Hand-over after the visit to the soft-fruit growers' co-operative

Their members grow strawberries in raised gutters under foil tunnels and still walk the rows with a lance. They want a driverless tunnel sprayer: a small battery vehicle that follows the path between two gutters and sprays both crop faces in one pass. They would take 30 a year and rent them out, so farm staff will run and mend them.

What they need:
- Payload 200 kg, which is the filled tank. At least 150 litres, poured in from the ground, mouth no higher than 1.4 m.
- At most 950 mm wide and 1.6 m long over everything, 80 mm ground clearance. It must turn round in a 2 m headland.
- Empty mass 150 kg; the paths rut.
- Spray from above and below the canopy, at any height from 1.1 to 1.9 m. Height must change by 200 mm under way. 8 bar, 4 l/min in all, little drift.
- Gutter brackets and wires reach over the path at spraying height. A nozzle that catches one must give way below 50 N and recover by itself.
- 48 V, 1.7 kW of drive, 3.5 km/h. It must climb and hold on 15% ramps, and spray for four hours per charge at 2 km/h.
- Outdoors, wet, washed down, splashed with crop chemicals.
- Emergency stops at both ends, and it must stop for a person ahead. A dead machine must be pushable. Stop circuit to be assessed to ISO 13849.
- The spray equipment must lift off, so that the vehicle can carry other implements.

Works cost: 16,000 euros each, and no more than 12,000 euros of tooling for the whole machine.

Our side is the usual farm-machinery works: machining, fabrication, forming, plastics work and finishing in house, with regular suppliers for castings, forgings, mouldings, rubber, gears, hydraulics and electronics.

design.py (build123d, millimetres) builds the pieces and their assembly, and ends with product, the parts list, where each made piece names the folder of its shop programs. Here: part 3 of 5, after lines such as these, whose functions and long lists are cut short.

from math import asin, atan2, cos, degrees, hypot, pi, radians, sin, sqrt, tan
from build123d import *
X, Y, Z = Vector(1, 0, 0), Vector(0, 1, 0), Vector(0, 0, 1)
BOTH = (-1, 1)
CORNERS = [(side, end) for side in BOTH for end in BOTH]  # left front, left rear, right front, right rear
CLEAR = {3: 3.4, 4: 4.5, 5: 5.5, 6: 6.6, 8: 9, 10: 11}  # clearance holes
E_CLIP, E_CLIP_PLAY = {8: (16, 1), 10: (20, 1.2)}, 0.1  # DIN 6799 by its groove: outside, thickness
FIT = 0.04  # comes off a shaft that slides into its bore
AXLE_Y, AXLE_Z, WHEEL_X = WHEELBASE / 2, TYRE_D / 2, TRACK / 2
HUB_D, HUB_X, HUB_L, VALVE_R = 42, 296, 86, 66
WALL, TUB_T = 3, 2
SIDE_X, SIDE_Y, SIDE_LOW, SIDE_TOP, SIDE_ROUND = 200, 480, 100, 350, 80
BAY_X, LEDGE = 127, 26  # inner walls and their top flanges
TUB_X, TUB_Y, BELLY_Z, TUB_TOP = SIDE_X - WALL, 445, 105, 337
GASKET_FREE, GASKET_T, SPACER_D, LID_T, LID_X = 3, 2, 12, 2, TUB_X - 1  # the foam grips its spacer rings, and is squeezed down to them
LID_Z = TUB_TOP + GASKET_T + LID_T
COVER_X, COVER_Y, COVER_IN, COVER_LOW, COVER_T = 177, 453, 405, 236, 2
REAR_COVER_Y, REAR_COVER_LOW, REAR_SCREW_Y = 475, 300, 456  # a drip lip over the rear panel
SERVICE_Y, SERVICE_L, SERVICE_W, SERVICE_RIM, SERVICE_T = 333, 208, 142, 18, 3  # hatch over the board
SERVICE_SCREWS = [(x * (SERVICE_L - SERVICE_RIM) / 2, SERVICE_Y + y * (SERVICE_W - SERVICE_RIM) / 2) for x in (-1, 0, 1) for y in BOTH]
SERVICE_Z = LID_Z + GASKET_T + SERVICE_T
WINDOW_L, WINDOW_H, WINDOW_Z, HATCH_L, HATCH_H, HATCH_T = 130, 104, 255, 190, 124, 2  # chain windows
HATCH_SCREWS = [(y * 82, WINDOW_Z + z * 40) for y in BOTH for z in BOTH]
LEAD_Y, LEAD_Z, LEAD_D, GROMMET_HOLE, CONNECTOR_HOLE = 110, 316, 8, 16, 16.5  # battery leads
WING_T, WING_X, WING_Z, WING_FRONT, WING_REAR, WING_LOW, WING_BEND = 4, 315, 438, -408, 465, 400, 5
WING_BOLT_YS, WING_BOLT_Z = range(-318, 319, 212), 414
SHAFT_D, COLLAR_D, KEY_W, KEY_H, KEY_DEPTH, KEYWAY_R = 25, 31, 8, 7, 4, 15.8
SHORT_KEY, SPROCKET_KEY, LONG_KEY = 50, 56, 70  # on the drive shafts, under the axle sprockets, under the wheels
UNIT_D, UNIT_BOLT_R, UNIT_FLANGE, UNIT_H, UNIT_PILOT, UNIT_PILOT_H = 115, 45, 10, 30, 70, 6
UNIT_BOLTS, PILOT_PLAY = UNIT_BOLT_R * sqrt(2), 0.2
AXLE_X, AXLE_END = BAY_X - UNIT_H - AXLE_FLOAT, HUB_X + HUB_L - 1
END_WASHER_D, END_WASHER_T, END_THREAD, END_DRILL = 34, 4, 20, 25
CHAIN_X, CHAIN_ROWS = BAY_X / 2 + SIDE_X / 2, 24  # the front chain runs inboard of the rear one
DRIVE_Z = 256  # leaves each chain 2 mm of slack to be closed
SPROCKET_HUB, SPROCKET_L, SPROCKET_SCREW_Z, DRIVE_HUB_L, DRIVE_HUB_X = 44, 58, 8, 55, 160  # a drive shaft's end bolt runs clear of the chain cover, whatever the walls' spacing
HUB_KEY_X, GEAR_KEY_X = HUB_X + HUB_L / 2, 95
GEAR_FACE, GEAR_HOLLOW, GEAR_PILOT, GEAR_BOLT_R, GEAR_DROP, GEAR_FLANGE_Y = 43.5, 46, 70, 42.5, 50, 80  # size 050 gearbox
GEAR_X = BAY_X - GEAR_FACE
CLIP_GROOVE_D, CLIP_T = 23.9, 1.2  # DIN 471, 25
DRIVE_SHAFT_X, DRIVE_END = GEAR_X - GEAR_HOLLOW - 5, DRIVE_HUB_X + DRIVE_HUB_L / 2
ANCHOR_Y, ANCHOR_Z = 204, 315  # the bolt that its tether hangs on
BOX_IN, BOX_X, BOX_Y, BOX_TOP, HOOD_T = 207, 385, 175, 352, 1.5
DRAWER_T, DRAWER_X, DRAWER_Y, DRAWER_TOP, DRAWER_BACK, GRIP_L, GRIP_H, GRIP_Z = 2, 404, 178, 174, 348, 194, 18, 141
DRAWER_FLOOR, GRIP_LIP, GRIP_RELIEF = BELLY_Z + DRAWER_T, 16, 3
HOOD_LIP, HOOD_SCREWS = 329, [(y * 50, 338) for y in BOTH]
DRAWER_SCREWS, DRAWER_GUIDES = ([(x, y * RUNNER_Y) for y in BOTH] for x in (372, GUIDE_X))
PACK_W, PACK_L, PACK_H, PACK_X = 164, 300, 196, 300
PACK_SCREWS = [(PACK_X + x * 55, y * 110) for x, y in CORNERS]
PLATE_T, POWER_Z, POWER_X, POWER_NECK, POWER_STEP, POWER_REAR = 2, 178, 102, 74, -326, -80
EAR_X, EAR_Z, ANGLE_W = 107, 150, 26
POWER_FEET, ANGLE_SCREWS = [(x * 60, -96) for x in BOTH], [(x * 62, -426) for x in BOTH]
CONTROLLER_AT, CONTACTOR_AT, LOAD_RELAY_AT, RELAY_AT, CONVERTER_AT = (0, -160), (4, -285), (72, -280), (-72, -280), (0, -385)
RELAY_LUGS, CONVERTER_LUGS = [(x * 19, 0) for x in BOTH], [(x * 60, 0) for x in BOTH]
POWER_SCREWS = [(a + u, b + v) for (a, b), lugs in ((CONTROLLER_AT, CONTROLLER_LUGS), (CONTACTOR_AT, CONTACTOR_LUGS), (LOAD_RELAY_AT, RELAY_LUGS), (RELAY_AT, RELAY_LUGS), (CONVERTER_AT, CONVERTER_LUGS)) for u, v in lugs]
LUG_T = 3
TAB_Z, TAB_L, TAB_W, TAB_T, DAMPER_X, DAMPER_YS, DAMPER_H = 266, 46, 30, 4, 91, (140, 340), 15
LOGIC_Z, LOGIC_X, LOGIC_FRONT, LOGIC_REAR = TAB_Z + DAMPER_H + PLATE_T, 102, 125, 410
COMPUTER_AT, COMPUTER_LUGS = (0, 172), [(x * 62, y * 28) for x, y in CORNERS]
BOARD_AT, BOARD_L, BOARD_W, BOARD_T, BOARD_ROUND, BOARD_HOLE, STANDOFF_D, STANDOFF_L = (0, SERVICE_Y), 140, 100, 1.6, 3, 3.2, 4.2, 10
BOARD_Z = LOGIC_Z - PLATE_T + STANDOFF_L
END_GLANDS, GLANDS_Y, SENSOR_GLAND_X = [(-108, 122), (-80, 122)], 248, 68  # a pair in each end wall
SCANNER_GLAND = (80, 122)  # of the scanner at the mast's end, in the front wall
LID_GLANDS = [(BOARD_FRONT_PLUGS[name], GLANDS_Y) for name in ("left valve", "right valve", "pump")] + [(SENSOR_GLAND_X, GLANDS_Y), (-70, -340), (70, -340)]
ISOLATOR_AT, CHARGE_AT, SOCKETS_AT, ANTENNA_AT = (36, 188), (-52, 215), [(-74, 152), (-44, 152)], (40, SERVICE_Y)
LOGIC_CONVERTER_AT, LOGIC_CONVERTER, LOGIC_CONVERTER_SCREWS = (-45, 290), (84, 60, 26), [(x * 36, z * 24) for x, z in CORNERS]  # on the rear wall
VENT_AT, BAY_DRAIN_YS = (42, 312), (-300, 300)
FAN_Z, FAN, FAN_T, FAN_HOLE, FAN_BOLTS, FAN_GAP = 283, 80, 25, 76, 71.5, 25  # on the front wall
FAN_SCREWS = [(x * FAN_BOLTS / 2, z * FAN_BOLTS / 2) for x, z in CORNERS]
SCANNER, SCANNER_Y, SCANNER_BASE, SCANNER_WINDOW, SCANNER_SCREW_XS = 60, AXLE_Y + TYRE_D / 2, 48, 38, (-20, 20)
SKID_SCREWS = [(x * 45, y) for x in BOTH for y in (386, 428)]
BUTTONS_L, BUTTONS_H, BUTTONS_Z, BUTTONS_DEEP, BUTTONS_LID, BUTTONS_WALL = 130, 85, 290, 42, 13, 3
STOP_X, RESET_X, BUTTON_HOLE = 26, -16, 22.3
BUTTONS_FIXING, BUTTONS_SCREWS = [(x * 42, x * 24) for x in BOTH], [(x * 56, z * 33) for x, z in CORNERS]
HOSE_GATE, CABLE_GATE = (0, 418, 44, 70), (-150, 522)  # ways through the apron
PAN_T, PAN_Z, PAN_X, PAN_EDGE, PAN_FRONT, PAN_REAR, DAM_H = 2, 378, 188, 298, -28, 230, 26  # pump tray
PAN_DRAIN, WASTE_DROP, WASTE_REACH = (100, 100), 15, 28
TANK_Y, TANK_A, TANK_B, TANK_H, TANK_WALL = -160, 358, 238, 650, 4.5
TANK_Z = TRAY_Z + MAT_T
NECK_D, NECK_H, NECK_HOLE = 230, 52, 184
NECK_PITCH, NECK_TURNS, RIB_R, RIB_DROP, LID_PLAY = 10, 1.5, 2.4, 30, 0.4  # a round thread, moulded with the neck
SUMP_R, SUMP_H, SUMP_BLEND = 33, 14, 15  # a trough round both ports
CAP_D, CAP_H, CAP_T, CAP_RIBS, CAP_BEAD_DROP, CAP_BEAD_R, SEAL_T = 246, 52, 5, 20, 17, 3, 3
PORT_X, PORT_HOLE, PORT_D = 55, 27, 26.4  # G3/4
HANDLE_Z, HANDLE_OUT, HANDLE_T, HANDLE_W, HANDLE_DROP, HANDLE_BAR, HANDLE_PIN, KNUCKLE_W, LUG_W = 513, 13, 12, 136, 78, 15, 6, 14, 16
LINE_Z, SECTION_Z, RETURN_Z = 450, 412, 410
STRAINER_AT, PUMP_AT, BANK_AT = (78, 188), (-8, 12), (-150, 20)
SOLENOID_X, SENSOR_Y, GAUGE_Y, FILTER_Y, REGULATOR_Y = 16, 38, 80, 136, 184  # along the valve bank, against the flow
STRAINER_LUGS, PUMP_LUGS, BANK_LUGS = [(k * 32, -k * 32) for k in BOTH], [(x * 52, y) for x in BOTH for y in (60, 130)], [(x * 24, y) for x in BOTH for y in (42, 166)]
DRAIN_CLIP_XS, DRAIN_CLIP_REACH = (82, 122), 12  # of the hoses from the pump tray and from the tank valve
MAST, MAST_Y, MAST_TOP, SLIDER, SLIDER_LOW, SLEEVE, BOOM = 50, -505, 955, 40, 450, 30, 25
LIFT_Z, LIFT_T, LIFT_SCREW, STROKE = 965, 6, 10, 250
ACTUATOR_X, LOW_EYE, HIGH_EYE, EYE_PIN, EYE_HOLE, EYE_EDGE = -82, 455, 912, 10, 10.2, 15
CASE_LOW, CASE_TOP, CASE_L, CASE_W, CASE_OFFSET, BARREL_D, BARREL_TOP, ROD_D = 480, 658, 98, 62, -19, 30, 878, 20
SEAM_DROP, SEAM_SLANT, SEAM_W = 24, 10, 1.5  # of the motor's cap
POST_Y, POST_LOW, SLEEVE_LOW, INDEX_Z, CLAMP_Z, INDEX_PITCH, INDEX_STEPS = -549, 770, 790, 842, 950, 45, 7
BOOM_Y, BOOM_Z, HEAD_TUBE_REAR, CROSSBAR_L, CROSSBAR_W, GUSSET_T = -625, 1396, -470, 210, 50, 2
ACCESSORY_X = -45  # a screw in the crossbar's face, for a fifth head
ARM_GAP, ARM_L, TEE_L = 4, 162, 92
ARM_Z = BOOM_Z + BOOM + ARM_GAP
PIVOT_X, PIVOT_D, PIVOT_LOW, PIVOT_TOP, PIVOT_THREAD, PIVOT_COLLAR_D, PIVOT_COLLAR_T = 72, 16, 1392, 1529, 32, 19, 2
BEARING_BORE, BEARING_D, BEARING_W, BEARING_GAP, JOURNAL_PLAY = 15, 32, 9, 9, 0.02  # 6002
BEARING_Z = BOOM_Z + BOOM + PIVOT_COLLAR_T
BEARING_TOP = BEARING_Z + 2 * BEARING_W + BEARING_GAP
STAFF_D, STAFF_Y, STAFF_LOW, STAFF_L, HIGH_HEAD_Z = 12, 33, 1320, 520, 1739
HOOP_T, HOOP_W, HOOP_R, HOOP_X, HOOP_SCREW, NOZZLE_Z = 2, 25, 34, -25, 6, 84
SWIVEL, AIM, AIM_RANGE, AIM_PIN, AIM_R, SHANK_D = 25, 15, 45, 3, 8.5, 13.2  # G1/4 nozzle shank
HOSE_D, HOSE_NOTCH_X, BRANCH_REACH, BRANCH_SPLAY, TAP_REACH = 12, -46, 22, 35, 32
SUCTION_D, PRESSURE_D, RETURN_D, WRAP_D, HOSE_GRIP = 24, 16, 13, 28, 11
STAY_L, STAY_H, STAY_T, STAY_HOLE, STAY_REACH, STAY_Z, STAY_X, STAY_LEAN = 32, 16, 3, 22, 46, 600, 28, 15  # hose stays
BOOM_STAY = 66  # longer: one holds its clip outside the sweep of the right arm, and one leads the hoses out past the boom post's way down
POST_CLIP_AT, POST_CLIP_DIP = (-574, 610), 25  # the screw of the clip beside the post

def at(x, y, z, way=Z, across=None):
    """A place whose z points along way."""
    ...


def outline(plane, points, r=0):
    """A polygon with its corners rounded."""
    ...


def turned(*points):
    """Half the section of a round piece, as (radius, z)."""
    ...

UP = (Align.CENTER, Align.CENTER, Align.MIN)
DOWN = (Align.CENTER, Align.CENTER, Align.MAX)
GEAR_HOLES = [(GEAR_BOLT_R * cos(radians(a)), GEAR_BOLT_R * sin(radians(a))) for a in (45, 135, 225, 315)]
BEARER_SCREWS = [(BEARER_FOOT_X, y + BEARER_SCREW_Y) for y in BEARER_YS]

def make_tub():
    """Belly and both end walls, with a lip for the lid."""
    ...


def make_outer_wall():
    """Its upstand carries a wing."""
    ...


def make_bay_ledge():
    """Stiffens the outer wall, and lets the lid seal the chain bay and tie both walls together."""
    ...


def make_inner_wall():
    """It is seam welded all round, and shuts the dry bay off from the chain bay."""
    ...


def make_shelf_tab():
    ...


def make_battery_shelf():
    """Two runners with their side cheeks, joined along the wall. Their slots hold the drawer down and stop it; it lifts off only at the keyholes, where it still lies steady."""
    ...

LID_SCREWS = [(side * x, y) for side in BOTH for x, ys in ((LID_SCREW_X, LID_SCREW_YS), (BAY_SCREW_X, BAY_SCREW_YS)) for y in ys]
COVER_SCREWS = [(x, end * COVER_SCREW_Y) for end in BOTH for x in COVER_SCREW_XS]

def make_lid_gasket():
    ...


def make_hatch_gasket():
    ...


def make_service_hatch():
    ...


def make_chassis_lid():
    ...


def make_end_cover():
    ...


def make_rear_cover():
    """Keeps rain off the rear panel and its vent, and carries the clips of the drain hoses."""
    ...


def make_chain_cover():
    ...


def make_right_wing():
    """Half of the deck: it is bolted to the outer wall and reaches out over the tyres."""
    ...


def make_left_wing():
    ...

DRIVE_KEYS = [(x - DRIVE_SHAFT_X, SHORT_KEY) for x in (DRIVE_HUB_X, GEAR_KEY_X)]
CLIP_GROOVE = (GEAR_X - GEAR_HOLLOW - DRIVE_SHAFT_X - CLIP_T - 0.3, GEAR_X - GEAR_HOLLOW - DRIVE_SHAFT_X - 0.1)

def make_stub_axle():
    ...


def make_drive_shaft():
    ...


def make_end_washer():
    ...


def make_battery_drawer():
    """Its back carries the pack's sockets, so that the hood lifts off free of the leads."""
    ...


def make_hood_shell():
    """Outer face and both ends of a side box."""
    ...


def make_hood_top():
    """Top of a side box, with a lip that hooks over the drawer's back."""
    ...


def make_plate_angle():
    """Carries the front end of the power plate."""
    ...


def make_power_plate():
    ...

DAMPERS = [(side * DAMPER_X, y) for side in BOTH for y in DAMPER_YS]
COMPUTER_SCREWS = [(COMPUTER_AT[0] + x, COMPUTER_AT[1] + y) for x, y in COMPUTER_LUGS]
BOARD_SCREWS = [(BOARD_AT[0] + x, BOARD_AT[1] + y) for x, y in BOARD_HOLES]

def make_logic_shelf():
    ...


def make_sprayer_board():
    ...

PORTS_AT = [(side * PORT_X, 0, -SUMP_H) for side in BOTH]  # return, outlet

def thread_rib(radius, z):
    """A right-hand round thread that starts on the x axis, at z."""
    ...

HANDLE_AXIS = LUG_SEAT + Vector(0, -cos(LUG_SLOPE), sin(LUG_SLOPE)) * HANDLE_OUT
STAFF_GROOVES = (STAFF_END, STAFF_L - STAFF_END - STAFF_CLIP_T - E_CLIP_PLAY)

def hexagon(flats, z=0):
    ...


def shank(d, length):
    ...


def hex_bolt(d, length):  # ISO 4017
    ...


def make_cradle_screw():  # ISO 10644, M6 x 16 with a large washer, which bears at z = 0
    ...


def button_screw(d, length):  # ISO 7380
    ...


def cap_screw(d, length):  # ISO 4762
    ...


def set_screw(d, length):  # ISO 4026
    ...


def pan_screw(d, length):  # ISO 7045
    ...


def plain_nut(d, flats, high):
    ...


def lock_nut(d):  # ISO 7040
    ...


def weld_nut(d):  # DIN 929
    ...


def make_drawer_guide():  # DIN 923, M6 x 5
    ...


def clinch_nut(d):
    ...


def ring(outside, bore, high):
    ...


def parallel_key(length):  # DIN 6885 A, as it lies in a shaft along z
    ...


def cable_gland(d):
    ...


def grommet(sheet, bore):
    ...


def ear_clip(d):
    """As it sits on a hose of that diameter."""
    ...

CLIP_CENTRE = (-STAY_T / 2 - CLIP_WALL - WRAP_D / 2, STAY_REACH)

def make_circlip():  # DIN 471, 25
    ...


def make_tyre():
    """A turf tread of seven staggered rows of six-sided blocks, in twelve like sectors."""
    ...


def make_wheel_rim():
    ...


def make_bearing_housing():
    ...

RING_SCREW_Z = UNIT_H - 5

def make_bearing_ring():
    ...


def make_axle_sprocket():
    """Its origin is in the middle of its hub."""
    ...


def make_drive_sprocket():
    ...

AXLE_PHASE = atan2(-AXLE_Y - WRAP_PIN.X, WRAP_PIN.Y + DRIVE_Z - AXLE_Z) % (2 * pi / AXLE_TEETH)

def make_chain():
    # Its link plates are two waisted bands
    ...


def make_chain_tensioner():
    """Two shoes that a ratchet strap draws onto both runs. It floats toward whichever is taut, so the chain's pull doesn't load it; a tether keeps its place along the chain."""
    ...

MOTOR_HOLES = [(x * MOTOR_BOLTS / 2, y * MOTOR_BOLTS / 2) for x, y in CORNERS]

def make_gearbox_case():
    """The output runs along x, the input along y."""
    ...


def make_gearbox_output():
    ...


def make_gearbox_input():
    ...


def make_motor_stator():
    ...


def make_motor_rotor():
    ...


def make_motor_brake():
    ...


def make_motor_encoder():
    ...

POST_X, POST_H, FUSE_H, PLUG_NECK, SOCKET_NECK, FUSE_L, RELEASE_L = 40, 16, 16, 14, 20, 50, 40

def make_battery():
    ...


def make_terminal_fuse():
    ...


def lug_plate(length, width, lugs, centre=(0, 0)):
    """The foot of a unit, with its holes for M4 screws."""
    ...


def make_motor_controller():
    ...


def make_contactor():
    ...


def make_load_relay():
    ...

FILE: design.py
def make_safety_relay():
    with BuildPart() as unit:
        extrude(lug_plate(50, 24, RELAY_LUGS), amount=LUG_T)
        Box(22.5, 84, 70, align=UP)
        Box(22.5, 46, 92, align=UP)
    return unit.part


def make_converter():
    with BuildPart() as unit:
        extrude(lug_plate(132, 24, CONVERTER_LUGS), amount=LUG_T)
        Box(100, 76, 30, align=UP)
        with GridLocations(8, 0, 13, 1):
            Box(3, 76, 40, align=UP)
    return unit.part


def make_computer():
    with BuildPart() as unit:
        extrude(lug_plate(136, 70, COMPUTER_LUGS), amount=LUG_T)
        Box(108, 84, 28, align=UP)
        with GridLocations(8, 0, 13, 1):
            Box(2.5, 84, 38, align=UP)
    return unit.part


def make_fan():
    with BuildPart() as fan:
        with BuildSketch():
            RectangleRounded(FAN, FAN, 4)
            Circle(FAN_HOLE / 2, mode=Mode.SUBTRACT)
            with Locations(*FAN_SCREWS):
                Circle(2, mode=Mode.SUBTRACT)
        extrude(amount=FAN_T)
        with Locations((0, 0, 2)):
            Cylinder(16, FAN_T - 2, align=UP)
        with Locations((0, 0, FAN_T)), PolarLocations(FAN_HOLE / 4 + 7, 4, 45):
            Box(FAN_HOLE / 2 - 12, 4, 2, align=DOWN)
        with Locations((0, 0, 11)), PolarLocations(25, 7):
            Box(22, 18, 1.5, rotation=(40, 0, 0))
    return fan.part


def make_logic_converter():
    """It stands on the wall at z = 0."""
    length, width, high = LOGIC_CONVERTER
    with BuildPart() as unit:
        with BuildSketch():
            RectangleRounded(length, width, 3)
        extrude(amount=high)
        with Locations(*[at(x, y, 0, -Z) for x, y in LOGIC_CONVERTER_SCREWS]):
            Hole(2, 10)
    return unit.part

def make_scanner():
    with BuildPart() as scanner:
        with BuildSketch():
            RectangleRounded(SCANNER, SCANNER, 6)
        extrude(amount=SCANNER_BASE)
        with Locations((0, 0, SCANNER_BASE)):
            Cone(SCANNER / 2 - 2, SCANNER / 2 - 6, SCANNER_WINDOW, align=UP)
        with Locations(*[at(x, 0, 0, -Z) for x in SCANNER_SCREW_XS]):
            Hole(2, 10)
    return scanner.part


def make_damper():
    with BuildPart() as damper:
        Cylinder(7.5, DAMPER_H, align=UP)
        revolve(shank(4, 6), Axis.Z)
        with Locations((0, 0, DAMPER_H)):
            Hole(2, 8)
    return damper.part


def panel_part(thread, reach, *head):
    """What stands outside a panel, on a threaded neck."""
    with BuildPart() as part:
        revolve(turned((0, -reach), (thread / 2, -reach), (thread / 2, 0), *head), Axis.Z)
    return part.part


def make_isolator_knob():
    with BuildPart() as knob:
        add(panel_part(24, 12, (24, 0), (24, 6), (20, 10), (0, 10)))
        Box(12, 44, 26, align=UP)
    return knob.part


def contact_block(wide, deep, thread, reach):
    """The switch behind a panel, which is its nut too."""
    with BuildPart() as block:
        Box(wide, wide + 8, deep, align=DOWN)
        fillet(block.edges().filter_by(Axis.Z), 3)
        Hole(thread / 2, reach)
    return block.part


BOX_GLAND_Z = 22


def make_button_box():
    """Its back is at z = 0."""
    with BuildPart() as box:
        with BuildSketch():
            RectangleRounded(BUTTONS_L, BUTTONS_H, 8)
        extrude(amount=BUTTONS_DEEP)
        with BuildSketch(Plane.XY.offset(BUTTONS_WALL)):
            RectangleRounded(BUTTONS_L - 2 * BUTTONS_WALL, BUTTONS_H - 2 * BUTTONS_WALL, 5)
            with Locations(*[(x * 1.06, y * 1.1) for x, y in BUTTONS_SCREWS]):
                RectangleRounded(18, 18, 4, mode=Mode.SUBTRACT)
        extrude(amount=BUTTONS_DEEP, mode=Mode.SUBTRACT)
        with Locations(*[(x, y, BUTTONS_DEEP) for x, y in BUTTONS_SCREWS]):
            Hole(2, 14)
        with Locations(*BUTTONS_FIXING):
            Hole(CLEAR[4] / 2, BUTTONS_WALL)
        for place, d in BOX_GLANDS:
            with Locations(place):
                Hole(d / 2, BUTTONS_WALL)
    return box.part


BOX_GLANDS = [(at(-BUTTONS_L / 2, 0, BOX_GLAND_Z, -X), 16), (at(BUTTONS_L / 2, -8, BOX_GLAND_Z, X), 12), (at(0, -BUTTONS_H / 2, BOX_GLAND_Z, -Y), 12)]


def make_button_box_lid():
    """Its face is at z = 0."""
    with BuildPart() as lid:
        with BuildSketch():
            RectangleRounded(BUTTONS_L, BUTTONS_H, 8)
        extrude(amount=-BUTTONS_LID)
        fillet(lid.edges().group_by(Axis.Z)[-1], 2.5)
        with Locations((0, 0, -BUTTONS_WALL)):
            Box(98, BUTTONS_H - 2 * BUTTONS_WALL, BUTTONS_LID, align=DOWN, mode=Mode.SUBTRACT)
        with Locations(*BUTTONS_SCREWS):
            CounterBoreHole(CLEAR[4] / 2, 4.1, BUTTONS_LID - 3)
        with Locations((STOP_X, 0), (RESET_X, 0)):
            Hole(BUTTON_HOLE / 2)
    return lid.part


BARREL_BORE, WIPER_H = 26, 8
ROD_LOW = BARREL_TOP - STROKE - 28


def make_actuator_housing():
    """The actuator's pieces stand on the rod's axis, at their heights."""
    with BuildPart() as seam:
        with Locations(Pos(CASE_OFFSET, 0, CASE_TOP - SEAM_DROP) * Rot(0, -SEAM_SLANT, 0)):
            Box(2 * CASE_L, 2 * CASE_W, SEAM_W)
        with BuildSketch():
            with Locations((CASE_OFFSET, 0)):
                RectangleRounded(CASE_L - 2, CASE_W - 2, 19)
        extrude(amount=CASE_TOP, mode=Mode.SUBTRACT)
    with BuildPart() as housing:
        with BuildSketch(Plane.XY.offset(CASE_LOW)):
            with Locations((CASE_OFFSET, 0)):
                RectangleRounded(CASE_L, CASE_W, 20)
        extrude(amount=CASE_TOP - CASE_LOW)
        left = CASE_OFFSET - CASE_L / 2
        extrude(outline(Plane.XZ, [(left - 1, CASE_TOP - 14), (left + 42, CASE_TOP + 1), (left - 1, CASE_TOP + 1)]), amount=CASE_W, both=True, mode=Mode.SUBTRACT)
        chamfer(housing.edges().group_by(Axis.Z)[0], 5)
        add(seam.part, mode=Mode.SUBTRACT)
        with Locations((0, 0, CASE_LOW)):
            Cylinder(12.5, CASE_LOW - LOW_EYE + 12, align=DOWN)
        with Locations(at(0, 0, LOW_EYE, Y)):
            Hole(EYE_PIN / 2 + 0.05)
        with Locations((0, 0, ROD_LOW)):
            Cylinder(BARREL_D / 2, CASE_TOP, align=UP, mode=Mode.SUBTRACT)
    return housing.part


def make_actuator_barrel():
    with BuildPart() as barrel:
        revolve(turned((BARREL_BORE / 2, ROD_LOW), (BARREL_D / 2, ROD_LOW), (BARREL_D / 2, BARREL_TOP), (BARREL_BORE / 2, BARREL_TOP)), Axis.Z)
    return barrel.part


def make_actuator_wiper():
    r = BARREL_D / 2 + 1
    with BuildPart() as wiper:
        revolve(turned((ROD_D / 2 + 0.1, BARREL_TOP), (r, BARREL_TOP), (r, BARREL_TOP + WIPER_H - 2), (r - 2, BARREL_TOP + WIPER_H), (ROD_D / 2 + 0.1, BARREL_TOP + WIPER_H)), Axis.Z)
    return wiper.part


def make_actuator_rod():
    nut, eye = BARREL_BORE / 2 - 0.1, BARREL_TOP + WIPER_H + 6
    with BuildPart() as rod:
        revolve(turned((0, ROD_LOW), (nut, ROD_LOW), (nut, BARREL_TOP - STROKE), (ROD_D / 2, BARREL_TOP - STROKE), (ROD_D / 2, eye), (12.5, eye), (12.5, HIGH_EYE + 12), (0, HIGH_EYE + 12)), Axis.Z)
        with Locations(at(0, 0, HIGH_EYE, Y)):
            Hole(EYE_PIN / 2 + 0.05)
    return rod.part


# ---------------------------------------------------------------- Bought plumbing

LINE_H, LINE_REACH, STRAINER_PORT, VALVE_BALL, OUTLET_TURN = LINE_Z - PAN_Z, 50, 38, 30, -45
PUMP_PORT_X, PUMP_REACH, PUMP_L, BANK_REACH, BANK_TOP = 57, 32, 166, 37, LINE_H + 14
SOLENOID_SEATS = [Pos(side * SOLENOID_X, 0, BANK_TOP) for side in BOTH]
SENSOR_SEAT, GAUGE_SEAT, FILTER_SEAT, REGULATOR_SEAT = (Pos(0, y, BANK_TOP) for y in (SENSOR_Y, GAUGE_Y, FILTER_Y, REGULATOR_Y))
SENSOR_H, FILTER_D = 36, 38
BULKHEAD_L, PORT_SEAL_T, BULKHEAD_NUT, TAIL_L, JET_Z = 34, 2, 10, 52, 40


def make_tank_lid():
    """Its origin is on the neck's rim, under the seal."""
    top, reach = SEAL_T + CAP_T, RIB_R + LID_PLAY
    bore, under = NECK_D / 2 + reach, sqrt((2 * RIB_R + 0.1) ** 2 - reach ** 2)
    with BuildPart() as shoulder_rib:
        extrude(turned((CAP_D / 2 - 22, top), (CAP_D / 2 - 1, top - 8), (CAP_D / 2 + 3, top - 8), (CAP_D / 2 - 6, top + 4), (CAP_D / 2 - 22, top + 4)), amount=2, both=True)
    with BuildPart() as lid:
        revolve(turned((0, top - 2), (CAP_D / 2 - 26, top - 2), (CAP_D / 2 - 24, top + 2), (CAP_D / 2 - 7, top + 2), (CAP_D / 2, top - 6), (CAP_D / 2, top - CAP_H),
                       (bore, top - CAP_H), (bore, SEAL_T), (0, SEAL_T)), Axis.Z)
        add(thread_rib(bore, -RIB_DROP - under))
        with BuildSketch(Plane.XY.offset(top - CAP_H)):
            with PolarLocations(CAP_D / 2, CAP_RIBS):
                RectangleRounded(9, 9, 3)
        extrude(amount=CAP_H - 7)
        with Locations((0, 0, top - CAP_BEAD_DROP)):
            Torus(CAP_D / 2, CAP_BEAD_R)
        with PolarLocations(0, CAP_RIBS):
            add(shoulder_rib.part)
        with BuildSketch(Plane.XY.offset(top - 2)):
            Circle(22)
            with PolarLocations(CAP_D / 4 - 3, 8):
                Rectangle(CAP_D / 2 - 36, 5)
        extrude(amount=4)
        Hole(1.5)  # vent
    return lid.part


def make_bulkhead():  # G3/4
    with BuildPart() as fitting:
        revolve(turned((9, -BULKHEAD_L), (PORT_D / 2, -BULKHEAD_L), (PORT_D / 2, 0), (22, 0), (22, 4), (9, 4)), Axis.Z)
    return fitting.part


def make_agitator():
    """A bulkhead fitting with a 2.5 mm jet, whose venturi draws four times its flow along the floor."""
    jet = at(0, 0, JET_Z, -X)
    with BuildPart() as agitator:
        add(make_bulkhead())
        revolve(turned((9, 4), (12, 4), (12, JET_Z + 12), (0, JET_Z + 12), (0, JET_Z + 6), (9, JET_Z + 6)), Axis.Z)
        with Locations(jet):
            with Locations((0, 0, 10)):
                Cone(7, 3, 12, align=UP)
                with GridLocations(0, 12, 1, 2):
                    Box(3, 3, 26, align=UP)  # the webs of the venturi
            with Locations((0, 0, 30)):
                Cone(8, 14, 44, align=UP)
                Cone(4.5, 12, 44, align=UP, mode=Mode.SUBTRACT)
            Cylinder(1.25, 30, align=UP, mode=Mode.SUBTRACT)
    return agitator.part


OUTLET_DROP = TANK_Z - SUMP_H + TANK_WALL + PORT_SEAL_T - BULKHEAD_L - LINE_Z


def barb(way, z, d, reach):
    """A hose tail that leaves the middle of a unit, and its bore."""
    place = at(0, 0, z, way)
    return place * Solid.make_cylinder(d / 2, reach), place * Solid.make_cylinder(d / 2 - 2, reach)


def make_tank_outlet():
    """An elbow; the bulkhead ends at z = 0."""
    tail, bore = barb(Y, -OUTLET_DROP, 19, LINE_REACH)
    with BuildPart() as elbow:
        revolve(turned((0, -OUTLET_DROP - 13), (13, -OUTLET_DROP - 13), (13, -6), (17, -4), (17, 14), (0, 14)), Axis.Z)
        add(tail)
        add(bore, mode=Mode.SUBTRACT)
        Cylinder(PORT_D / 2, 14, align=UP, mode=Mode.SUBTRACT)
        Cylinder(9, OUTLET_DROP + 8, align=DOWN, mode=Mode.SUBTRACT)
    return elbow.part


def make_return_tail():
    """Its check valve keeps the tank from running back."""
    with BuildPart() as tail:
        revolve(turned((3.5, -TAIL_L), (5, -TAIL_L), (5, -32), (14, -28), (14, -8), (17, -6), (17, 14), (PORT_D / 2, 14), (PORT_D / 2, 0), (3.5, 0)), Axis.Z)
    return tail.part


def make_tank_valve():
    """A three-way ball valve that screws into the strainer along z. The tank's tail, toward y, leads to the strainer as drawn, to the drain's tail, or nowhere."""
    (inlet, inlet_bore), (drain, drain_bore) = (barb(side * Y, VALVE_BALL, 19, LINE_REACH) for side in (1, -1))
    with BuildPart() as valve:
        revolve(turned((0, -13), (PORT_D / 2, -13), (PORT_D / 2, 0), (17, 0), (17, 10), (21, 14), (21, 46), (17, 50), (0, 50)), Axis.Z)
        add([inlet, drain])
        add([inlet_bore, drain_bore], mode=Mode.SUBTRACT)
        with Locations((0, 0, VALVE_BALL + 7.5)):
            Cylinder(7.5, 60, align=DOWN, mode=Mode.SUBTRACT)
        with Locations(at(0, -10, VALVE_BALL, -Y)):
            Cylinder(9, 4, align=UP)  # the ball shuts the drain
        with Locations(at(19, 0, VALVE_BALL, X, Y)):
            Cylinder(6, 13, align=UP)
            with Locations((16, 0, 13)):
                Box(48, 14, 6)
    return valve.part


def make_strainer():
    """An angle filter whose element comes out upward, under its cap."""
    top = LINE_H + 34
    socket, socket_bore = [at(0, 0, LINE_H, X) * Solid.make_cylinder(r, STRAINER_PORT) for r in (17, PORT_D / 2)]
    tail, bore = barb(-Y, LINE_H, 19, LINE_REACH)
    with BuildPart() as unit:
        with BuildSketch():
            SlotCenterToCenter(2 * hypot(*STRAINER_LUGS[0]), 16, rotation=-45)
            with Locations(*STRAINER_LUGS):
                Circle(CLEAR[4] / 2, mode=Mode.SUBTRACT)
        extrude(amount=LUG_T)
        revolve(turned((0, 0), (22, 0), (25, 8), (25, top - 14), (29, top - 14), (29, top - 2), (27, top), (0, top)), Axis.Z)
        add([socket, tail])
        add([socket_bore, bore], mode=Mode.SUBTRACT)
        with Locations((0, 0, 8)):
            Cylinder(19, top - 14, align=UP, mode=Mode.SUBTRACT)
    return unit.part


def make_pump():
    """A diaphragm head whose elbows point along its motor, toward y: the outlet at -x, the inlet at x."""
    with BuildPart() as pump:
        extrude(lug_plate(118, 86, PUMP_LUGS, (0, 95)), amount=LUG_T)
        with Locations(*[(x * 0.55, y, 0) for x, y in PUMP_LUGS]):
            Cylinder(11, LINE_H - 24, align=UP)  # rubber feet
        with BuildSketch(Plane.XZ.offset(32)):
            with Locations((0, LINE_H)):
                RectangleRounded(88, 88, 24)
        extrude(amount=-70)
        with Locations(at(0, 0, LINE_H, Y)):
            Cylinder(40, PUMP_L, align=UP)
        with Locations(at(0, 0, LINE_H, X)):
            Cylinder(11, 2 * PUMP_PORT_X + 22)
        for side, d in zip(BOTH, (12.7, 19)):
            with Locations(at(side * PUMP_PORT_X, 0, LINE_H, Y)):
                Cylinder(d / 2, PUMP_REACH, align=UP)
                Cylinder(d / 2 - 2, PUMP_REACH, align=UP, mode=Mode.SUBTRACT)
        with Locations(at(0, 0, LINE_H, X)):
            Cylinder(4, 2 * PUMP_PORT_X, mode=Mode.SUBTRACT)
    return pump.part


# Inlet, return, left and right section
BANK_TAILS = [at(BANK_REACH, REGULATOR_Y, z - PAN_Z, X, Y) for z in (LINE_Z, RETURN_Z)] + [at(side * SOLENOID_X, -BANK_REACH, SECTION_Z - PAN_Z, -Y, X) for side in BOTH]


def make_valve_bank():
    """Its gallery leads from the inlet past the relief regulator, through the filter, and past gauge and sensor to the section valves."""
    with BuildPart() as bank:
        extrude(lug_plate(62, REGULATOR_Y + 32, BANK_LUGS, (0, REGULATOR_Y / 2)), amount=LUG_T)
        with BuildSketch():
            with Locations((0, REGULATOR_Y / 2)):
                SlotCenterToCenter(REGULATOR_Y, 30, rotation=90)
            SlotCenterToCenter(2 * SOLENOID_X, 30)
            with Locations((0, FILTER_Y)):
                Circle(25)
        extrude(amount=BANK_TOP)
        for place, d in zip(BANK_TAILS, (12.7, 10, 9, 9)):
            with Locations(place):
                Cylinder(d / 2, BANK_REACH, align=DOWN)
                Cylinder(d / 2 - 2, BANK_REACH, align=DOWN, mode=Mode.SUBTRACT)
        for x, y, z in ((0, REGULATOR_Y, RETURN_Z), *[(side * SOLENOID_X, 0, SECTION_Z) for side in BOTH]):
            with Locations((x, y, BANK_TOP - 6)):
                Cylinder(3.5, BANK_TOP + PAN_Z - z - 2, align=DOWN, mode=Mode.SUBTRACT)
        with Locations((0, FILTER_Y, 8)):
            Cylinder(FILTER_D / 2, BANK_TOP, align=UP, mode=Mode.SUBTRACT)
        with Locations(*SOLENOID_SEATS, REGULATOR_SEAT):
            Hole(6, 8)
        with Locations(SENSOR_SEAT, GAUGE_SEAT):
            Hole(SHANK_D / 2, 12)
        with Locations(at(0, 0, LINE_H, Y)):
            Cylinder(4.5, REGULATOR_Y, align=UP, mode=Mode.SUBTRACT)
        with Locations(at(0, 0, LINE_H, X)):
            Cylinder(3, 2 * SOLENOID_X, mode=Mode.SUBTRACT)
    return bank.part


def make_pressure_filter():
    """The cap, with its element hanging in the valve bank."""
    with BuildPart() as cap:
        revolve(turned((0, -8), (13, -8), (13, -60), (14, -60), (14, -8), (FILTER_D / 2, -8), (FILTER_D / 2, 0), (27, 0), (27, 18), (25, 20), (0, 20)), Axis.Z)
    return cap.part


def make_pressure_gauge():
    with BuildPart() as gauge:
        revolve(turned((0, -9), (SHANK_D / 2, -9), (SHANK_D / 2, 0), (8, 0), (8, 10), (25, 10), (25, 34), (22, 34), (22, 31), (0, 31)), Axis.Z)
        with BuildSketch(Plane.XY.offset(31)):
            with PolarLocations(18, 9, 135, 270, endpoint=True):
                Rectangle(5, 1)
            Rectangle(14, 1.5, rotation=135, align=(Align.MIN, Align.CENTER))
        extrude(amount=0.5)
    return gauge.part


def make_pressure_sensor():
    with BuildPart() as sensor:
        revolve(turned((0, -9), (SHANK_D / 2, -9), (SHANK_D / 2, 0), (9, 0), (9, 26), (6, 28), (6, SENSOR_H), (0, SENSOR_H)), Axis.Z)
        extrude(hexagon(19), amount=8)
    return sensor.part


def make_tray_waste():
    with BuildPart() as waste:
        revolve(turned((4, -11), (SHANK_D / 2, -11), (SHANK_D / 2, 0), (10, 0), (9, 1.5), (4, 1.5)), Axis.Z)
    return waste.part


def make_waste_elbow():
    tail, bore = barb(Y, -WASTE_DROP, 9, WASTE_REACH)
    with BuildPart() as elbow:
        Cylinder(9, WASTE_DROP + 6, align=DOWN)
        add(tail)
        add(bore, mode=Mode.SUBTRACT)
        Hole(SHANK_D / 2, 10)
        Hole(4, WASTE_DROP + 3)
    return elbow.part


def make_section_solenoid():
    with BuildPart() as coil:
        Cylinder(15, 40, align=UP)
        Cylinder(6, 7, align=DOWN)
        with Locations((0, -20, 22)):
            Box(22, 20, 22)
    return coil.part


def make_regulator_knob():
    with BuildPart() as knob:
        revolve(turned((0, -7), (6, -7), (6, 0), (13, 0), (13, 16), (17, 18), (17, 36), (0, 38)), Axis.Z)
    return knob.part


NOZZLE_CAP, NOZZLE_TIP, BACK_NUT, NOZZLE_SEAL_T, TAIL_REACH, TAIL_LEAN = 56, 71, 3.5, 1.6, 27, 15
SHANK_END = -SWIVEL / 2 - 11
TAIL_SEAT, TAIL_X = SHANK_END - NOZZLE_SEAL_T, SHANK_END - 6


def make_nozzle_body():
    """Shank, anti-drip valve and bayonet cap, along z; the origin is on the swivel's axis."""
    seat = SWIVEL / 2
    with BuildPart() as body:
        revolve(turned((0, SHANK_END), (SHANK_D / 2, SHANK_END), (SHANK_D / 2, seat), (12, seat), (12, 36), (9, 38), (9, 42), (12, 42), (12, NOZZLE_CAP), (0, NOZZLE_CAP)), Axis.Z)
        with Locations(at(0, 0, 27, X)):
            Cylinder(9, 20, align=UP)
            with Locations((0, 0, 16)):
                Cylinder(12.5, 10, align=UP)
        with Locations((0, 0, 49)):
            Box(4, 36, 12)
        Hole(3)
    return body.part


def make_nozzle_tip():
    with BuildPart() as tip:
        revolve(turned((3, NOZZLE_CAP), (7.5, NOZZLE_CAP), (7.5, NOZZLE_TIP - 5), (5, NOZZLE_TIP), (0.6, NOZZLE_TIP), (0.6, NOZZLE_TIP - 2), (3, NOZZLE_TIP - 5)), Axis.Z)
    return tip.part


TAIL_WAY = Vector(-cos(radians(TAIL_LEAN)), 0, sin(radians(TAIL_LEAN)))


def make_hose_tail():
    """An angled hose tail whose G1/4 swivel nut presses a flat seal onto the end of the nozzle's shank."""
    mouth = -SWIVEL / 2 - BACK_NUT - 1
    with BuildPart() as tail:
        revolve(turned((0, mouth), (9, mouth), (9, TAIL_SEAT - 1), (6, TAIL_X - 5), (0, TAIL_X - 5)), Axis.Z)
        with Locations(at(0, 0, TAIL_X, TAIL_WAY)):
            Cylinder(4.5, TAIL_REACH, align=UP)
        with Locations((0, 0, TAIL_SEAT)):
            Cylinder(SHANK_D / 2, mouth - TAIL_SEAT, align=UP, mode=Mode.SUBTRACT)
            Cylinder(3, TAIL_SEAT - TAIL_X + 3, align=DOWN, mode=Mode.SUBTRACT)
        with Locations(at(0, 0, TAIL_X, TAIL_WAY)):
            Cylinder(2.5, TAIL_REACH, align=UP, mode=Mode.SUBTRACT)
    return tail.part


def make_hose_branch():
    """A Y with its stem toward -z."""
    legs = [Rot(0, angle, 0) for angle in (180, -BRANCH_SPLAY, BRANCH_SPLAY)]
    with BuildPart() as branch:
        Cylinder(7.5, 12, rotation=(90, 0, 0))
        with Locations(*legs):
            Cylinder(4.5, BRANCH_REACH, align=UP)
        Cylinder(3.5, 7, rotation=(90, 0, 0), mode=Mode.SUBTRACT)
        with Locations(*legs):
            Cylinder(2.5, BRANCH_REACH, align=UP, mode=Mode.SUBTRACT)
    return branch.part


def make_head_tap():
    """A small ball valve along z that shuts one head off; it is open, with its lever along the hose"""
    with BuildPart() as tap:
        extrude(hexagon(19), amount=18, both=True)
        Cylinder(4.5, 2 * TAP_REACH)
        Hole(3)
        with Locations(at(0, 9.5, 0, Y, Z)):
            Cylinder(5, 12, align=UP)
            with Locations((8, 0, 9)):
                Box(26, 5, 6)
    return tap.part


# ---------------------------------------------------------------- Cables and hoses

def route(d, finish, body, *corners):
    """A cable along straight runs, bent round each corner; a name among the corners changes the body that it lies on."""
    bodies, points = [], []
    for corner in corners:
        if isinstance(corner, str):
            body = corner
        else:
            bodies.append(body)
            points.append(Vector(corner))
    runs = [b - a for a, b in zip(points, points[1:])]
    through = [(bodies[0], points[0], runs[0])]
    for k, (before, after) in enumerate(zip(runs, runs[1:]), 1):
        back = min(4.5 * d * tan(radians(before.get_angle(after)) / 2), before.length / (1.02 if k == 1 else 2.04), after.length / (1.02 if k == len(runs) - 1 else 2.04))
        through += [(bodies[k], points[k] - before.normalized() * back, before), (bodies[k], points[k] + after.normalized() * back, after)]
    through.append((bodies[-1], points[-1], runs[-1]))
    return {"d": d, "finish": finish, "through": [[name, [round(v, 1) for v in point], [round(v, 3) for v in way.normalized()]] for name, point, way in through]}


def sweep_through(d, finish, *marks):
    """A hose that hangs free through (body, point) marks, or (body, point, direction)."""
    points = [Vector(mark[1]) for mark in marks]
    ways = [Vector(mark[2]) if len(mark) > 2 else points[min(k + 1, len(points) - 1)] - points[max(k - 1, 0)] for k, mark in enumerate(marks)]
    return {"d": d, "finish": finish, "through": [[mark[0], [round(v, 1) for v in point], [round(v, 3) for v in way.normalized()]] for mark, point, way in zip(marks, points, ways)]}


if __name__ == "__main__":
    HALVES = [Rot(0, 0, 180), Rot(0, 0, 0)]  # left, right
    # Axles: z points outward from the middle of the vehicle, x to the keys.
    AXLES = [at(0, end * AXLE_Y, AXLE_Z, side * X, (0, end * sin(AXLE_PHASE), cos(AXLE_PHASE))) for side, end in CORNERS]
    OUTPUTS = [at(0, 0, DRIVE_Z, side * X, Z) for side in BOTH]
    MOTORS = [at(side * GEAR_X, GEAR_FLANGE_Y, DRIVE_Z - GEAR_DROP, Y, -side * X) for side in BOTH]
    FLIP = Rot(180, 0, 0)
    WHEELS = [axle * Pos(0, 0, WHEEL_X) for axle in AXLES]
    SPROCKETS = [axle * Pos(0, 0, CHAIN_X) * (FLIP if end > 0 else Pos()) for axle, (side, end) in zip(AXLES, CORNERS)]
    UNIT_SEATS = [Pos(0, 0, SIDE_X), Pos(0, 0, BAY_X) * FLIP]  # outer, inner
    UNITS = [at(0, end * AXLE_Y, AXLE_Z, side * X, Z) * seat for side, end in CORNERS for seat in UNIT_SEATS]
    RINGS = [axle * seat for axle in AXLES for seat in UNIT_SEATS]
    UNIT_BOLT_AT = [unit * Pos(x * UNIT_BOLTS / 2, y * UNIT_BOLTS / 2) for unit in UNITS for x, y in CORNERS]
    ENDS = [axle * end for axle in AXLES for end in (Pos(0, 0, HUB_X + HUB_L), Pos(0, 0, AXLE_X) * FLIP)] + [out * Pos(0, 0, DRIVE_END) for out in OUTPUTS]
    CHAINS = [Pos(side * (CHAIN_X + end * CHAIN_ROWS / 2), 0, DRIVE_Z) * HALVES[end < 0] for side, end in CORNERS]
    ANCHORS = [at(side * SIDE_X, end * ANCHOR_Y, ANCHOR_Z, side * X) for side, end in CORNERS]
    BEARER_FEET = [(side * x, y) for side in BOTH for x, y in BEARER_SCREWS]
    PLUGS = [at(side * SIDE_X, end * LEAD_Y, LEAD_Z, side * X, Y) for side, end in CORNERS]
    SOCKETS = [at(side * BOX_IN, end * LEAD_Y, LEAD_Z, -side * X, Y) for side, end in CORNERS]
    POSTS = [Pos(PACK_X + POST_X, end * LEAD_Y, DRAWER_FLOOR + PACK_H + POST_H) for end in BOTH]  # plus and minus of the right pack
    BUTTONS = at(0, -COVER_Y, BUTTONS_Z, -Y, X)
    BUTTON_FACE = BUTTONS * Pos(0, 0, BUTTONS_DEEP + BUTTONS_LID)
    REAR = lambda x, z: at(x, TUB_Y, z, Y, X)
    INSIDE = Pos(0, 0, -TUB_T)
    FAN_SEAT = at(0, TUB_T + FAN_GAP - TUB_Y, FAN_Z, Y, X)
    DRAIN_CLIPS = [Pos(x, REAR_SCREW_Y, LID_Z + COVER_T) for x in DRAIN_CLIP_XS]
    TANK = Pos(0, TANK_Y, TANK_Z)
    PORTS = [TANK * Pos(port) for port in PORTS_AT]
    BULKHEAD_END = Pos(0, 0, TANK_WALL + PORT_SEAL_T - BULKHEAD_L)
    FACES = [TANK, TANK * Rot(0, 0, 180)]  # front, rear
    HANDLES = [face * Pos(HANDLE_AXIS) for face in FACES]
    KNUCKLES = LUG_W / 2 + 0.5 + KNUCKLE_W
    OUTLET = PORTS[1] * BULKHEAD_END * Rot(0, 0, OUTLET_TURN)
    BANK, PUMP, STRAINER, WASTE = (Pos(*unit, PAN_Z) for unit in (BANK_AT, PUMP_AT, STRAINER_AT, PAN_DRAIN))
    VALVE = STRAINER * at(STRAINER_PORT, 0, LINE_H, X, Z)
    ACTUATOR, MAST_AXIS, POST = Pos(ACTUATOR_X, MAST_Y, 0), Pos(0, MAST_Y, 0), Pos(0, POST_Y, 0)
    PINS = [at(ACTUATOR_X, MAST_Y - SLEEVE / 2, z, -Y, X) for z in (LOW_EYE, HIGH_EYE)]
    PIVOTS = [Pos(side * PIVOT_X, BOOM_Y, 0) * half for side, half in zip(BOTH, HALVES)]
    ACCESSORY = at(ACCESSORY_X, BOOM_Y - CROSSBAR_W / 2, BOOM_Z + BOOM / 2, -Y)
    BEARINGS = [pivot * Pos(0, 0, z) for pivot in PIVOTS for z in (BEARING_Z, BEARING_TOP - BEARING_W)]
    RODS = [pivot * Pos(ARM_L, y * STAFF_Y, STAFF_LOW) for pivot in PIVOTS for y in BOTH]
    ROD_STOPS = (STAFF_GROOVES[0], STAFF_GROOVES[1] + E_CLIP_PLAY)
    # Heads: left low, left high, right low, right high. A low head is a high one upside down.
    HEADS = [pivot * Pos(ARM_L, 0, 0) * seat for pivot in PIVOTS for seat in (Pos(0, 0, ARM_Z) * FLIP, Pos(0, 0, HIGH_HEAD_Z))]
    SWIVELS = [head * Pos(HOOP_X, 0, NOZZLE_Z) * Rot(0, AIM, 0) for head in HEADS]
    NOZZLES = [swivel * Rot(0, 90, 0) for swivel in SWIVELS]
    FRONTS = [-1, 1, 1, -1]  # where each head's own y faces the front
    TAILS = [nozzle * Rot(0, 0, 180 + front * TAIL_LEAN) for nozzle, front in zip(NOZZLES, FRONTS)]
    BRANCHES = [at(-21, -729, 1562, (-0.3, 0.8, 0.55), (0.85, -0.05, 0.55)), at(19, -763, 1571, (0.3, 0.05, 0.95), (-0.85, -0.45, 0.3))]
    TAPS = [at(*spot, flow, Z.cross(Vector(flow))) for spot, flow in (((-102, -681, 1527), (-0.75, 0.2, -0.6)), ((-84, -632, 1666), (-0.95, -0.4, 0)),
                                                                     ((155, -699, 1530), (0.65, 0.35, -0.7)), ((70, -702, 1673), (0.65, 0.7, -0.25)))]
    beside_post = lambda turn: Pos(-MAST / 2 - STAY_T / 2, *POST_CLIP_AT) * Rot(turn, 0, 0) * Pos(0, -STAY_HOLE, 0)
    STAYS = [Pos(HOSE_GATE[0] - CLIP_CENTRE[0], MAST_Y + MAST / 2, STAY_Z), Pos(STAY_X, BOOM_Y - CROSSBAR_W / 2 - BOOM_STAY, BOOM_Z + BOOM / 2) * Rot(0, -STAY_LEAN, 0) * HALVES[0],
             beside_post(90 + POST_CLIP_DIP)]  # the clips' seats: behind the mast, on the boom, beside the post
    # The ends of the hose tails, with z looking out; each pair takes one hose.
    mouth_of = lambda unit, x, z, way, reach: unit * at(x, 0, z, way, Z.cross(way)) * Pos(0, 0, reach)
    valve_tail = lambda side: VALVE * at(0, side * LINE_REACH, VALVE_BALL, side * Y, Z)
    SUCTION_BARBS = [mouth_of(OUTLET, 0, -OUTLET_DROP, Y, LINE_REACH), valve_tail(1), mouth_of(STRAINER, 0, LINE_H, -Y, LINE_REACH), mouth_of(PUMP, PUMP_PORT_X, LINE_H, Y, PUMP_REACH), valve_tail(-1)]
    PRESSURE_BARBS = [mouth_of(PUMP, -PUMP_PORT_X, LINE_H, Y, PUMP_REACH), BANK * BANK_TAILS[0]]
    RETURN_BARBS = [BANK * BANK_TAILS[1], PORTS[0] * BULKHEAD_END * Pos(0, 0, -TAIL_L) * FLIP]
    SECTION_BARBS = [BANK * tail for tail in BANK_TAILS[2:]]
    WASTE_BARBS = [mouth_of(WASTE, 0, -PAN_T - WASTE_DROP, Y, WASTE_REACH)]
    BRANCH_BARBS = [branch * Rot(0, turn, 0) * Pos(0, 0, BRANCH_REACH) for branch in BRANCHES for turn in (180, -BRANCH_SPLAY, BRANCH_SPLAY)]  # stem, low, high
    TAP_BARBS = [tap * end * Pos(0, 0, TAP_REACH) for tap in TAPS for end in (FLIP, Pos())]  # in, out
    NOZZLE_BARBS = [tail * at(0, 0, TAIL_X, TAIL_WAY, Y.cross(TAIL_WAY)) * Pos(0, 0, TAIL_REACH) for tail in TAILS]
    clipped = lambda barbs: [place * Pos(0, 0, -HOSE_GRIP / 2) for place in barbs]

    m4x8, m6x10, m6x12, m6x16, m8x16, m8x20 = button_screw(4, 8), button_screw(6, 10), button_screw(6, 12), button_screw(6, 16), hex_bolt(8, 16), hex_bolt(8, 20)
    weld6, weld8, weld10 = (weld_nut(d) for d in (6, 8, 10))
    clinch4, clinch6, lock6, m12_nut, gland12 = clinch_nut(4), clinch_nut(6), lock_nut(6), plain_nut(12, 18, 6), cable_gland(12)
    m4x12, m8x35, m16_nut, hose_clip, cradle_screw = button_screw(4, 12), hex_bolt(8, 35), plain_nut(16, 20, 5), ear_clip(HOSE_D), make_cradle_screw()
    panel_fuse = panel_part(16, FUSE_L, (10, 0), (10, 4), (8, 5), (8, 14), (0, 14))
    stop_button, button_contacts = panel_part(22, 12, (15, 0), (15, 12), (13, 14), (13, 24), (19, 26), (19, 37), (15, 42), (0, 44)), contact_block(30, 40, 22, 11)
    copies = lambda piece, places: [place * piece for place in places]

    assembly = Compound(children=[
        make_tub(),  # Tub-1
        *copies(make_outer_wall(), [Pos(side * (SIDE_X - WALL / 2), 0, 0) for side in BOTH]),  # Outer wall
        *copies(make_inner_wall(), HALVES),  # Inner wall
        *copies(make_bay_ledge(), HALVES),  # Bay ledge
        *copies(make_battery_shelf(), HALVES),  # Battery shelf
        *copies(make_shelf_tab(), [Pos(x, y, TAB_Z) * HALVES[x > 0] for x, y in DAMPERS]),  # Shelf tab
        *copies(weld10, [place * Pos(0, 0, -WALL) * FLIP for place in UNIT_BOLT_AT]),  # Bearing weld nut
        *copies(weld6, [at(x, y, TUB_TOP - WALL, -Z, Y) for x, y in LID_SCREWS]),  # Lid weld nut
        *copies(weld6, [at(x, y, TUB_TOP - TUB_T, -Z, X) for x, y in COVER_SCREWS]),  # Lip weld nut
        *copies(weld6, [at(side * TUB_X, y, z, -side * X) for side in BOTH for y, z in HATCH_SCREWS]),  # Cover weld nut
        *copies(weld6, [Pos(x, end * y, BELLY_Z + TUB_T) for end in BOTH for x, y in SKID_SCREWS]),  # Belly weld nut
        *copies(weld8, [anchor * Pos(0, 0, -WALL) * FLIP for anchor in ANCHORS]),  # Anchor weld nut
        Pos(0, 0, TUB_TOP) * make_lid_gasket(),  # Lid gasket-1

        *copies(ring(SPACER_D, CLEAR[6], GASKET_T), [Pos(x, y, TUB_TOP) for x, y in LID_SCREWS + COVER_SCREWS] + [Pos(x, y, LID_Z) for x, y in SERVICE_SCREWS]),  # Gasket spacer
        Pos(0, 0, LID_Z) * make_chassis_lid(),  # Chassis lid-1
        *copies(clinch6, [at(x, y, LID_Z - LID_T, -Z) for x, y in SERVICE_SCREWS]),  # Hatch clinch nut
        Pos(0, 0, LID_Z) * make_hatch_gasket(),  # Hatch gasket-1
        Pos(0, 0, SERVICE_Z) * make_service_hatch(),  # Service hatch-1
        *copies(m6x12, [Pos(x, y, SERVICE_Z) for x, y in SERVICE_SCREWS]),  # Hatch screw
        *copies(m6x16, [Pos(x, y, LID_Z) for x, y in LID_SCREWS] + [Pos(x, y, LID_Z + COVER_T) for x, y in COVER_SCREWS]),  # Lid screw
        make_end_cover(),  # End cover-1
        make_rear_cover(),  # Rear cover-1
        *copies(make_chain_cover(), [half * Pos(SIDE_X, 0, WINDOW_Z) for half in HALVES]),  # Chain cover
        *copies(m6x10, [at(side * (SIDE_X + HATCH_T), y, z, side * X) for side in BOTH for y, z in HATCH_SCREWS]),  # Chain cover screw
        make_left_wing(),  # Left wing-1
        make_right_wing(),  # Right wing-1
        *copies(m8x20, [at(side * TUB_X, y, WING_BOLT_Z, -side * X) for side in BOTH for y in WING_BOLT_YS]),  # Wing bolt
        *copies(lock_nut(8), [at(side * (SIDE_X + WING_T), y, WING_BOLT_Z, side * X) for side in BOTH for y in WING_BOLT_YS]),  # Wing lock nut

        *copies(make_bearing_housing(), UNITS),  # Bearing housing
        *copies(make_bearing_ring(), RINGS),  # Bearing ring
        *copies(set_screw(6, 6), [place * at((SHAFT_D - FIT) / 2 + 6, 0, RING_SCREW_Z, X) for place in RINGS]),  # Bearing set screw
        *copies(hex_bolt(10, 20), [place * Pos(0, 0, UNIT_FLANGE) for place in UNIT_BOLT_AT]),  # Bearing bolt
        *copies(make_stub_axle(), [axle * Pos(0, 0, AXLE_X) for axle in AXLES]),  # Stub axle
        *copies(parallel_key(SHORT_KEY), [out * Pos(0, 0, DRIVE_SHAFT_X + z) for out in OUTPUTS for z, length in DRIVE_KEYS]),  # Short key
        *copies(parallel_key(SPROCKET_KEY), [axle * Pos(0, 0, CHAIN_X) for axle in AXLES]),  # Sprocket key
        *copies(parallel_key(LONG_KEY), [axle * Pos(0, 0, HUB_KEY_X) for axle in AXLES]),  # Long key
        *copies(make_axle_sprocket(), SPROCKETS),  # Axle sprocket
        *copies(set_screw(6, 6), [place * at(SHAFT_D / 2 - KEY_DEPTH + KEY_H + 6, 0, SPROCKET_SCREW_Z, X) for place in SPROCKETS]),  # Sprocket set screw
        *copies(make_end_washer(), ENDS),  # End washer
        *copies(m8x20, [end * Pos(0, 0, END_WASHER_T) for end in ENDS]),  # End bolt with thread lock
        *copies(make_wheel_rim(), WHEELS),  # Wheel rim
        *copies(make_tyre(), WHEELS),  # Tyre

        *copies(make_gearbox_case(), [Pos(side * GEAR_X, 0, DRIVE_Z) for side in BOTH]),  # Gearbox case
        *copies(make_gearbox_output(), [out * Pos(0, 0, GEAR_X) for out in OUTPUTS]),  # Gearbox output
        *copies(make_gearbox_input(), [motor * Pos(0, 0, -GEAR_FLANGE_Y) for motor in MOTORS]),  # Gearbox input
        *copies(m8x16, [at(side * (BAY_X + WALL), y, DRIVE_Z + z, side * X) for side in BOTH for y, z in GEAR_HOLES]),  # Gearbox bolt with thread lock
        *copies(make_motor_stator(), MOTORS),  # Motor stator
        *copies(make_motor_rotor(), MOTORS),  # Motor rotor
        *copies(make_motor_brake(), MOTORS),  # Motor brake
        *copies(make_motor_encoder(), MOTORS),  # Motor encoder
        *copies(cap_screw(6, 20), [motor * Pos(x, y, 10) for motor in MOTORS for x, y in MOTOR_HOLES]),  # Motor screw
        *copies(make_drive_shaft(), [out * Pos(0, 0, DRIVE_SHAFT_X) for out in OUTPUTS]),  # Drive shaft
        *copies(make_circlip(), [out * Pos(0, 0, DRIVE_SHAFT_X + CLIP_GROOVE[1] - CLIP_T) for out in OUTPUTS]),  # Circlip
        *copies(make_drive_sprocket(), [out * Pos(0, 0, DRIVE_HUB_X) for out in OUTPUTS]),  # Drive sprocket
        *copies(make_chain(), CHAINS),  # Chain
        *copies(make_chain_tensioner(), CHAINS),  # Chain tensioner
        *copies(hex_bolt(8, 65), ANCHORS),  # Anchor bolt with thread lock

        *copies(make_battery_drawer(), HALVES),  # Battery drawer
        *copies(make_hood_shell(), HALVES),  # Hood shell
        *copies(make_hood_top(), HALVES),  # Hood top
        *copies(make_battery(), [half * Pos(PACK_X, 0, DRAWER_FLOOR) for half in HALVES]),  # Battery
        *copies(make_terminal_fuse(), [half * POSTS[0] for half in HALVES]),  # Terminal fuse
        *copies(m6x12, [half * at(x, y, BELLY_Z, -Z) for half in HALVES for x, y in PACK_SCREWS]),  # Battery screw
        *copies(clinch6, [half * Pos(x, y, DRAWER_FLOOR) for half in HALVES for x, y in DRAWER_SCREWS + DRAWER_GUIDES]),  # Drawer clinch nut
        *copies(make_drawer_guide(), [half * at(x, y, DRAWER_FLOOR - 0.9, -Z) for half in HALVES for x, y in DRAWER_GUIDES]),  # Drawer guide with thread lock
        *copies(m6x10, [half * at(x, y, BELLY_Z - WALL, -Z) for half in HALVES for x, y in DRAWER_SCREWS]),  # Drawer screw with thread lock
        *copies(clinch6, [half * at(BOX_IN + DRAWER_T, y, z, X) for half in HALVES for y, z in HOOD_SCREWS]),  # Hood clinch nut
        *copies(m6x10, [half * at(BOX_IN - HOOD_T, y, z, -X) for half in HALVES for y, z in HOOD_SCREWS]),  # Hood screw with thread lock
        *copies(grommet(WALL, LEAD_D), [at(side * BAY_X, end * LEAD_Y, LEAD_Z, side * X) for side, end in CORNERS]),  # Wall grommet
        *copies(panel_part(16, PLUG_NECK, (11, 0), (11, 3), (4, 3), (4, 23), (3, 24), (0, 24)), PLUGS),  # Battery plug
        *copies(panel_part(16, SOCKET_NECK, (11, 0), (11, 3), (6, 3), (4, 1), (4, -18), (0, -18)), SOCKETS),  # Battery socket
        *copies(m16_nut, [place * Pos(0, 0, -t) * FLIP for places, t in ((PLUGS, WALL), (SOCKETS, DRAWER_T)) for place in places]),  # Connector nut

        make_plate_angle(),  # Plate angle-1
        *copies(clinch4, [at(x, y, POWER_Z - 2 * PLATE_T, -Z) for x, y in ANGLE_SCREWS]),  # Angle clinch nut
        *copies(m4x8, [Pos(x, y, POWER_Z) for x, y in ANGLE_SCREWS]),  # Angle screw
        make_power_plate(),  # Power plate-1
        *copies(clinch6, [at(side * EAR_X, TUB_T + PLATE_T - TUB_Y, EAR_Z, Y) for side in BOTH] + [Pos(x, y, BELLY_Z + TUB_T + PLATE_T) for x, y in POWER_FEET]),  # Plate clinch nut
        *copies(hex_bolt(6, 10), [at(side * EAR_X, -TUB_Y, EAR_Z, -Y) for side in BOTH] + [at(x, y, BELLY_Z, -Z) for x, y in POWER_FEET]),  # Plate bolt
        *copies(clinch4, [at(x, y, POWER_Z - PLATE_T, -Z) for x, y in POWER_SCREWS]),  # Power clinch nut
        *copies(m4x8, [Pos(x, y, POWER_Z + LUG_T) for x, y in POWER_SCREWS]),  # Power screw
        Pos(*CONTROLLER_AT, POWER_Z) * make_motor_controller(),  # Motor controller-1
        Pos(*CONTACTOR_AT, POWER_Z) * make_contactor(),  # Contactor-1
        Pos(*LOAD_RELAY_AT, POWER_Z) * make_load_relay(),  # Load relay-1
        Pos(*RELAY_AT, POWER_Z) * make_safety_relay(),  # Safety relay-1
        Pos(*CONVERTER_AT, POWER_Z) * make_converter(),  # Converter-1
        *copies(make_damper(), [Pos(x, y, TAB_Z) for x, y in DAMPERS]),  # Damper
        Pos(0, 0, LOGIC_Z) * make_logic_shelf(),  # Logic shelf-1
        *copies(clinch4, [at(x, y, LOGIC_Z - PLATE_T, -Z) for x, y in COMPUTER_SCREWS]),  # Shelf clinch nut
        *copies(m4x8, [Pos(x, y, LOGIC_Z + LUG_T) for x, y in COMPUTER_SCREWS] + [Pos(x, y, LOGIC_Z) for x, y in DAMPERS]),  # Shelf screw
        Pos(*COMPUTER_AT, LOGIC_Z) * make_computer(),  # Computer-1
        *copies(ring(STANDOFF_D, 3, STANDOFF_L), [Pos(x, y, LOGIC_Z - PLATE_T) for x, y in BOARD_SCREWS]),  # Standoff
        Pos(*BOARD_AT, BOARD_Z) * make_sprayer_board(),  # Sprayer board-1
        *copies(pan_screw(3, 8), [Pos(x, y, BOARD_Z + BOARD_T) for x, y in BOARD_SCREWS]),  # Board screw
        *copies(gland12, [at(x, -TUB_Y, z, -Y) for x, z in END_GLANDS] + [Pos(x, y, LID_Z) for x, y in LID_GLANDS] + [REAR(x, z) for x, z in END_GLANDS] + [at(SCANNER_GLAND[0], -TUB_Y, SCANNER_GLAND[1], -Y)]),  # Cable gland
        *copies(m12_nut, [at(x, TUB_T - TUB_Y, z, Y, X) for x, z in END_GLANDS] + [at(x, y, LID_Z - LID_T, -Z) for x, y in LID_GLANDS]
                + [at(*ANTENNA_AT, SERVICE_Z - SERVICE_T, -Z)] + [REAR(x, z) * INSIDE * FLIP for x, z in END_GLANDS + SOCKETS_AT + [VENT_AT]] + [at(SCANNER_GLAND[0], TUB_T - TUB_Y, SCANNER_GLAND[1], Y, X)]),  # Gland nut
        Pos(*ANTENNA_AT, SERVICE_Z) * panel_part(12, 10, (22, 0), (22, 10), (16, 18), (0, 20)),  # Antenna-1
        *copies(panel_part(12, 12, (9, 0), (9, 3), (6, 3), (6, 14), (0, 14)), [REAR(x, z) for x, z in SOCKETS_AT]),  # Bus socket
        REAR(*ISOLATOR_AT) * make_isolator_knob(),  # Isolator knob-1
        REAR(*ISOLATOR_AT) * INSIDE * contact_block(50, 44, 24, 12),  # Isolator-1
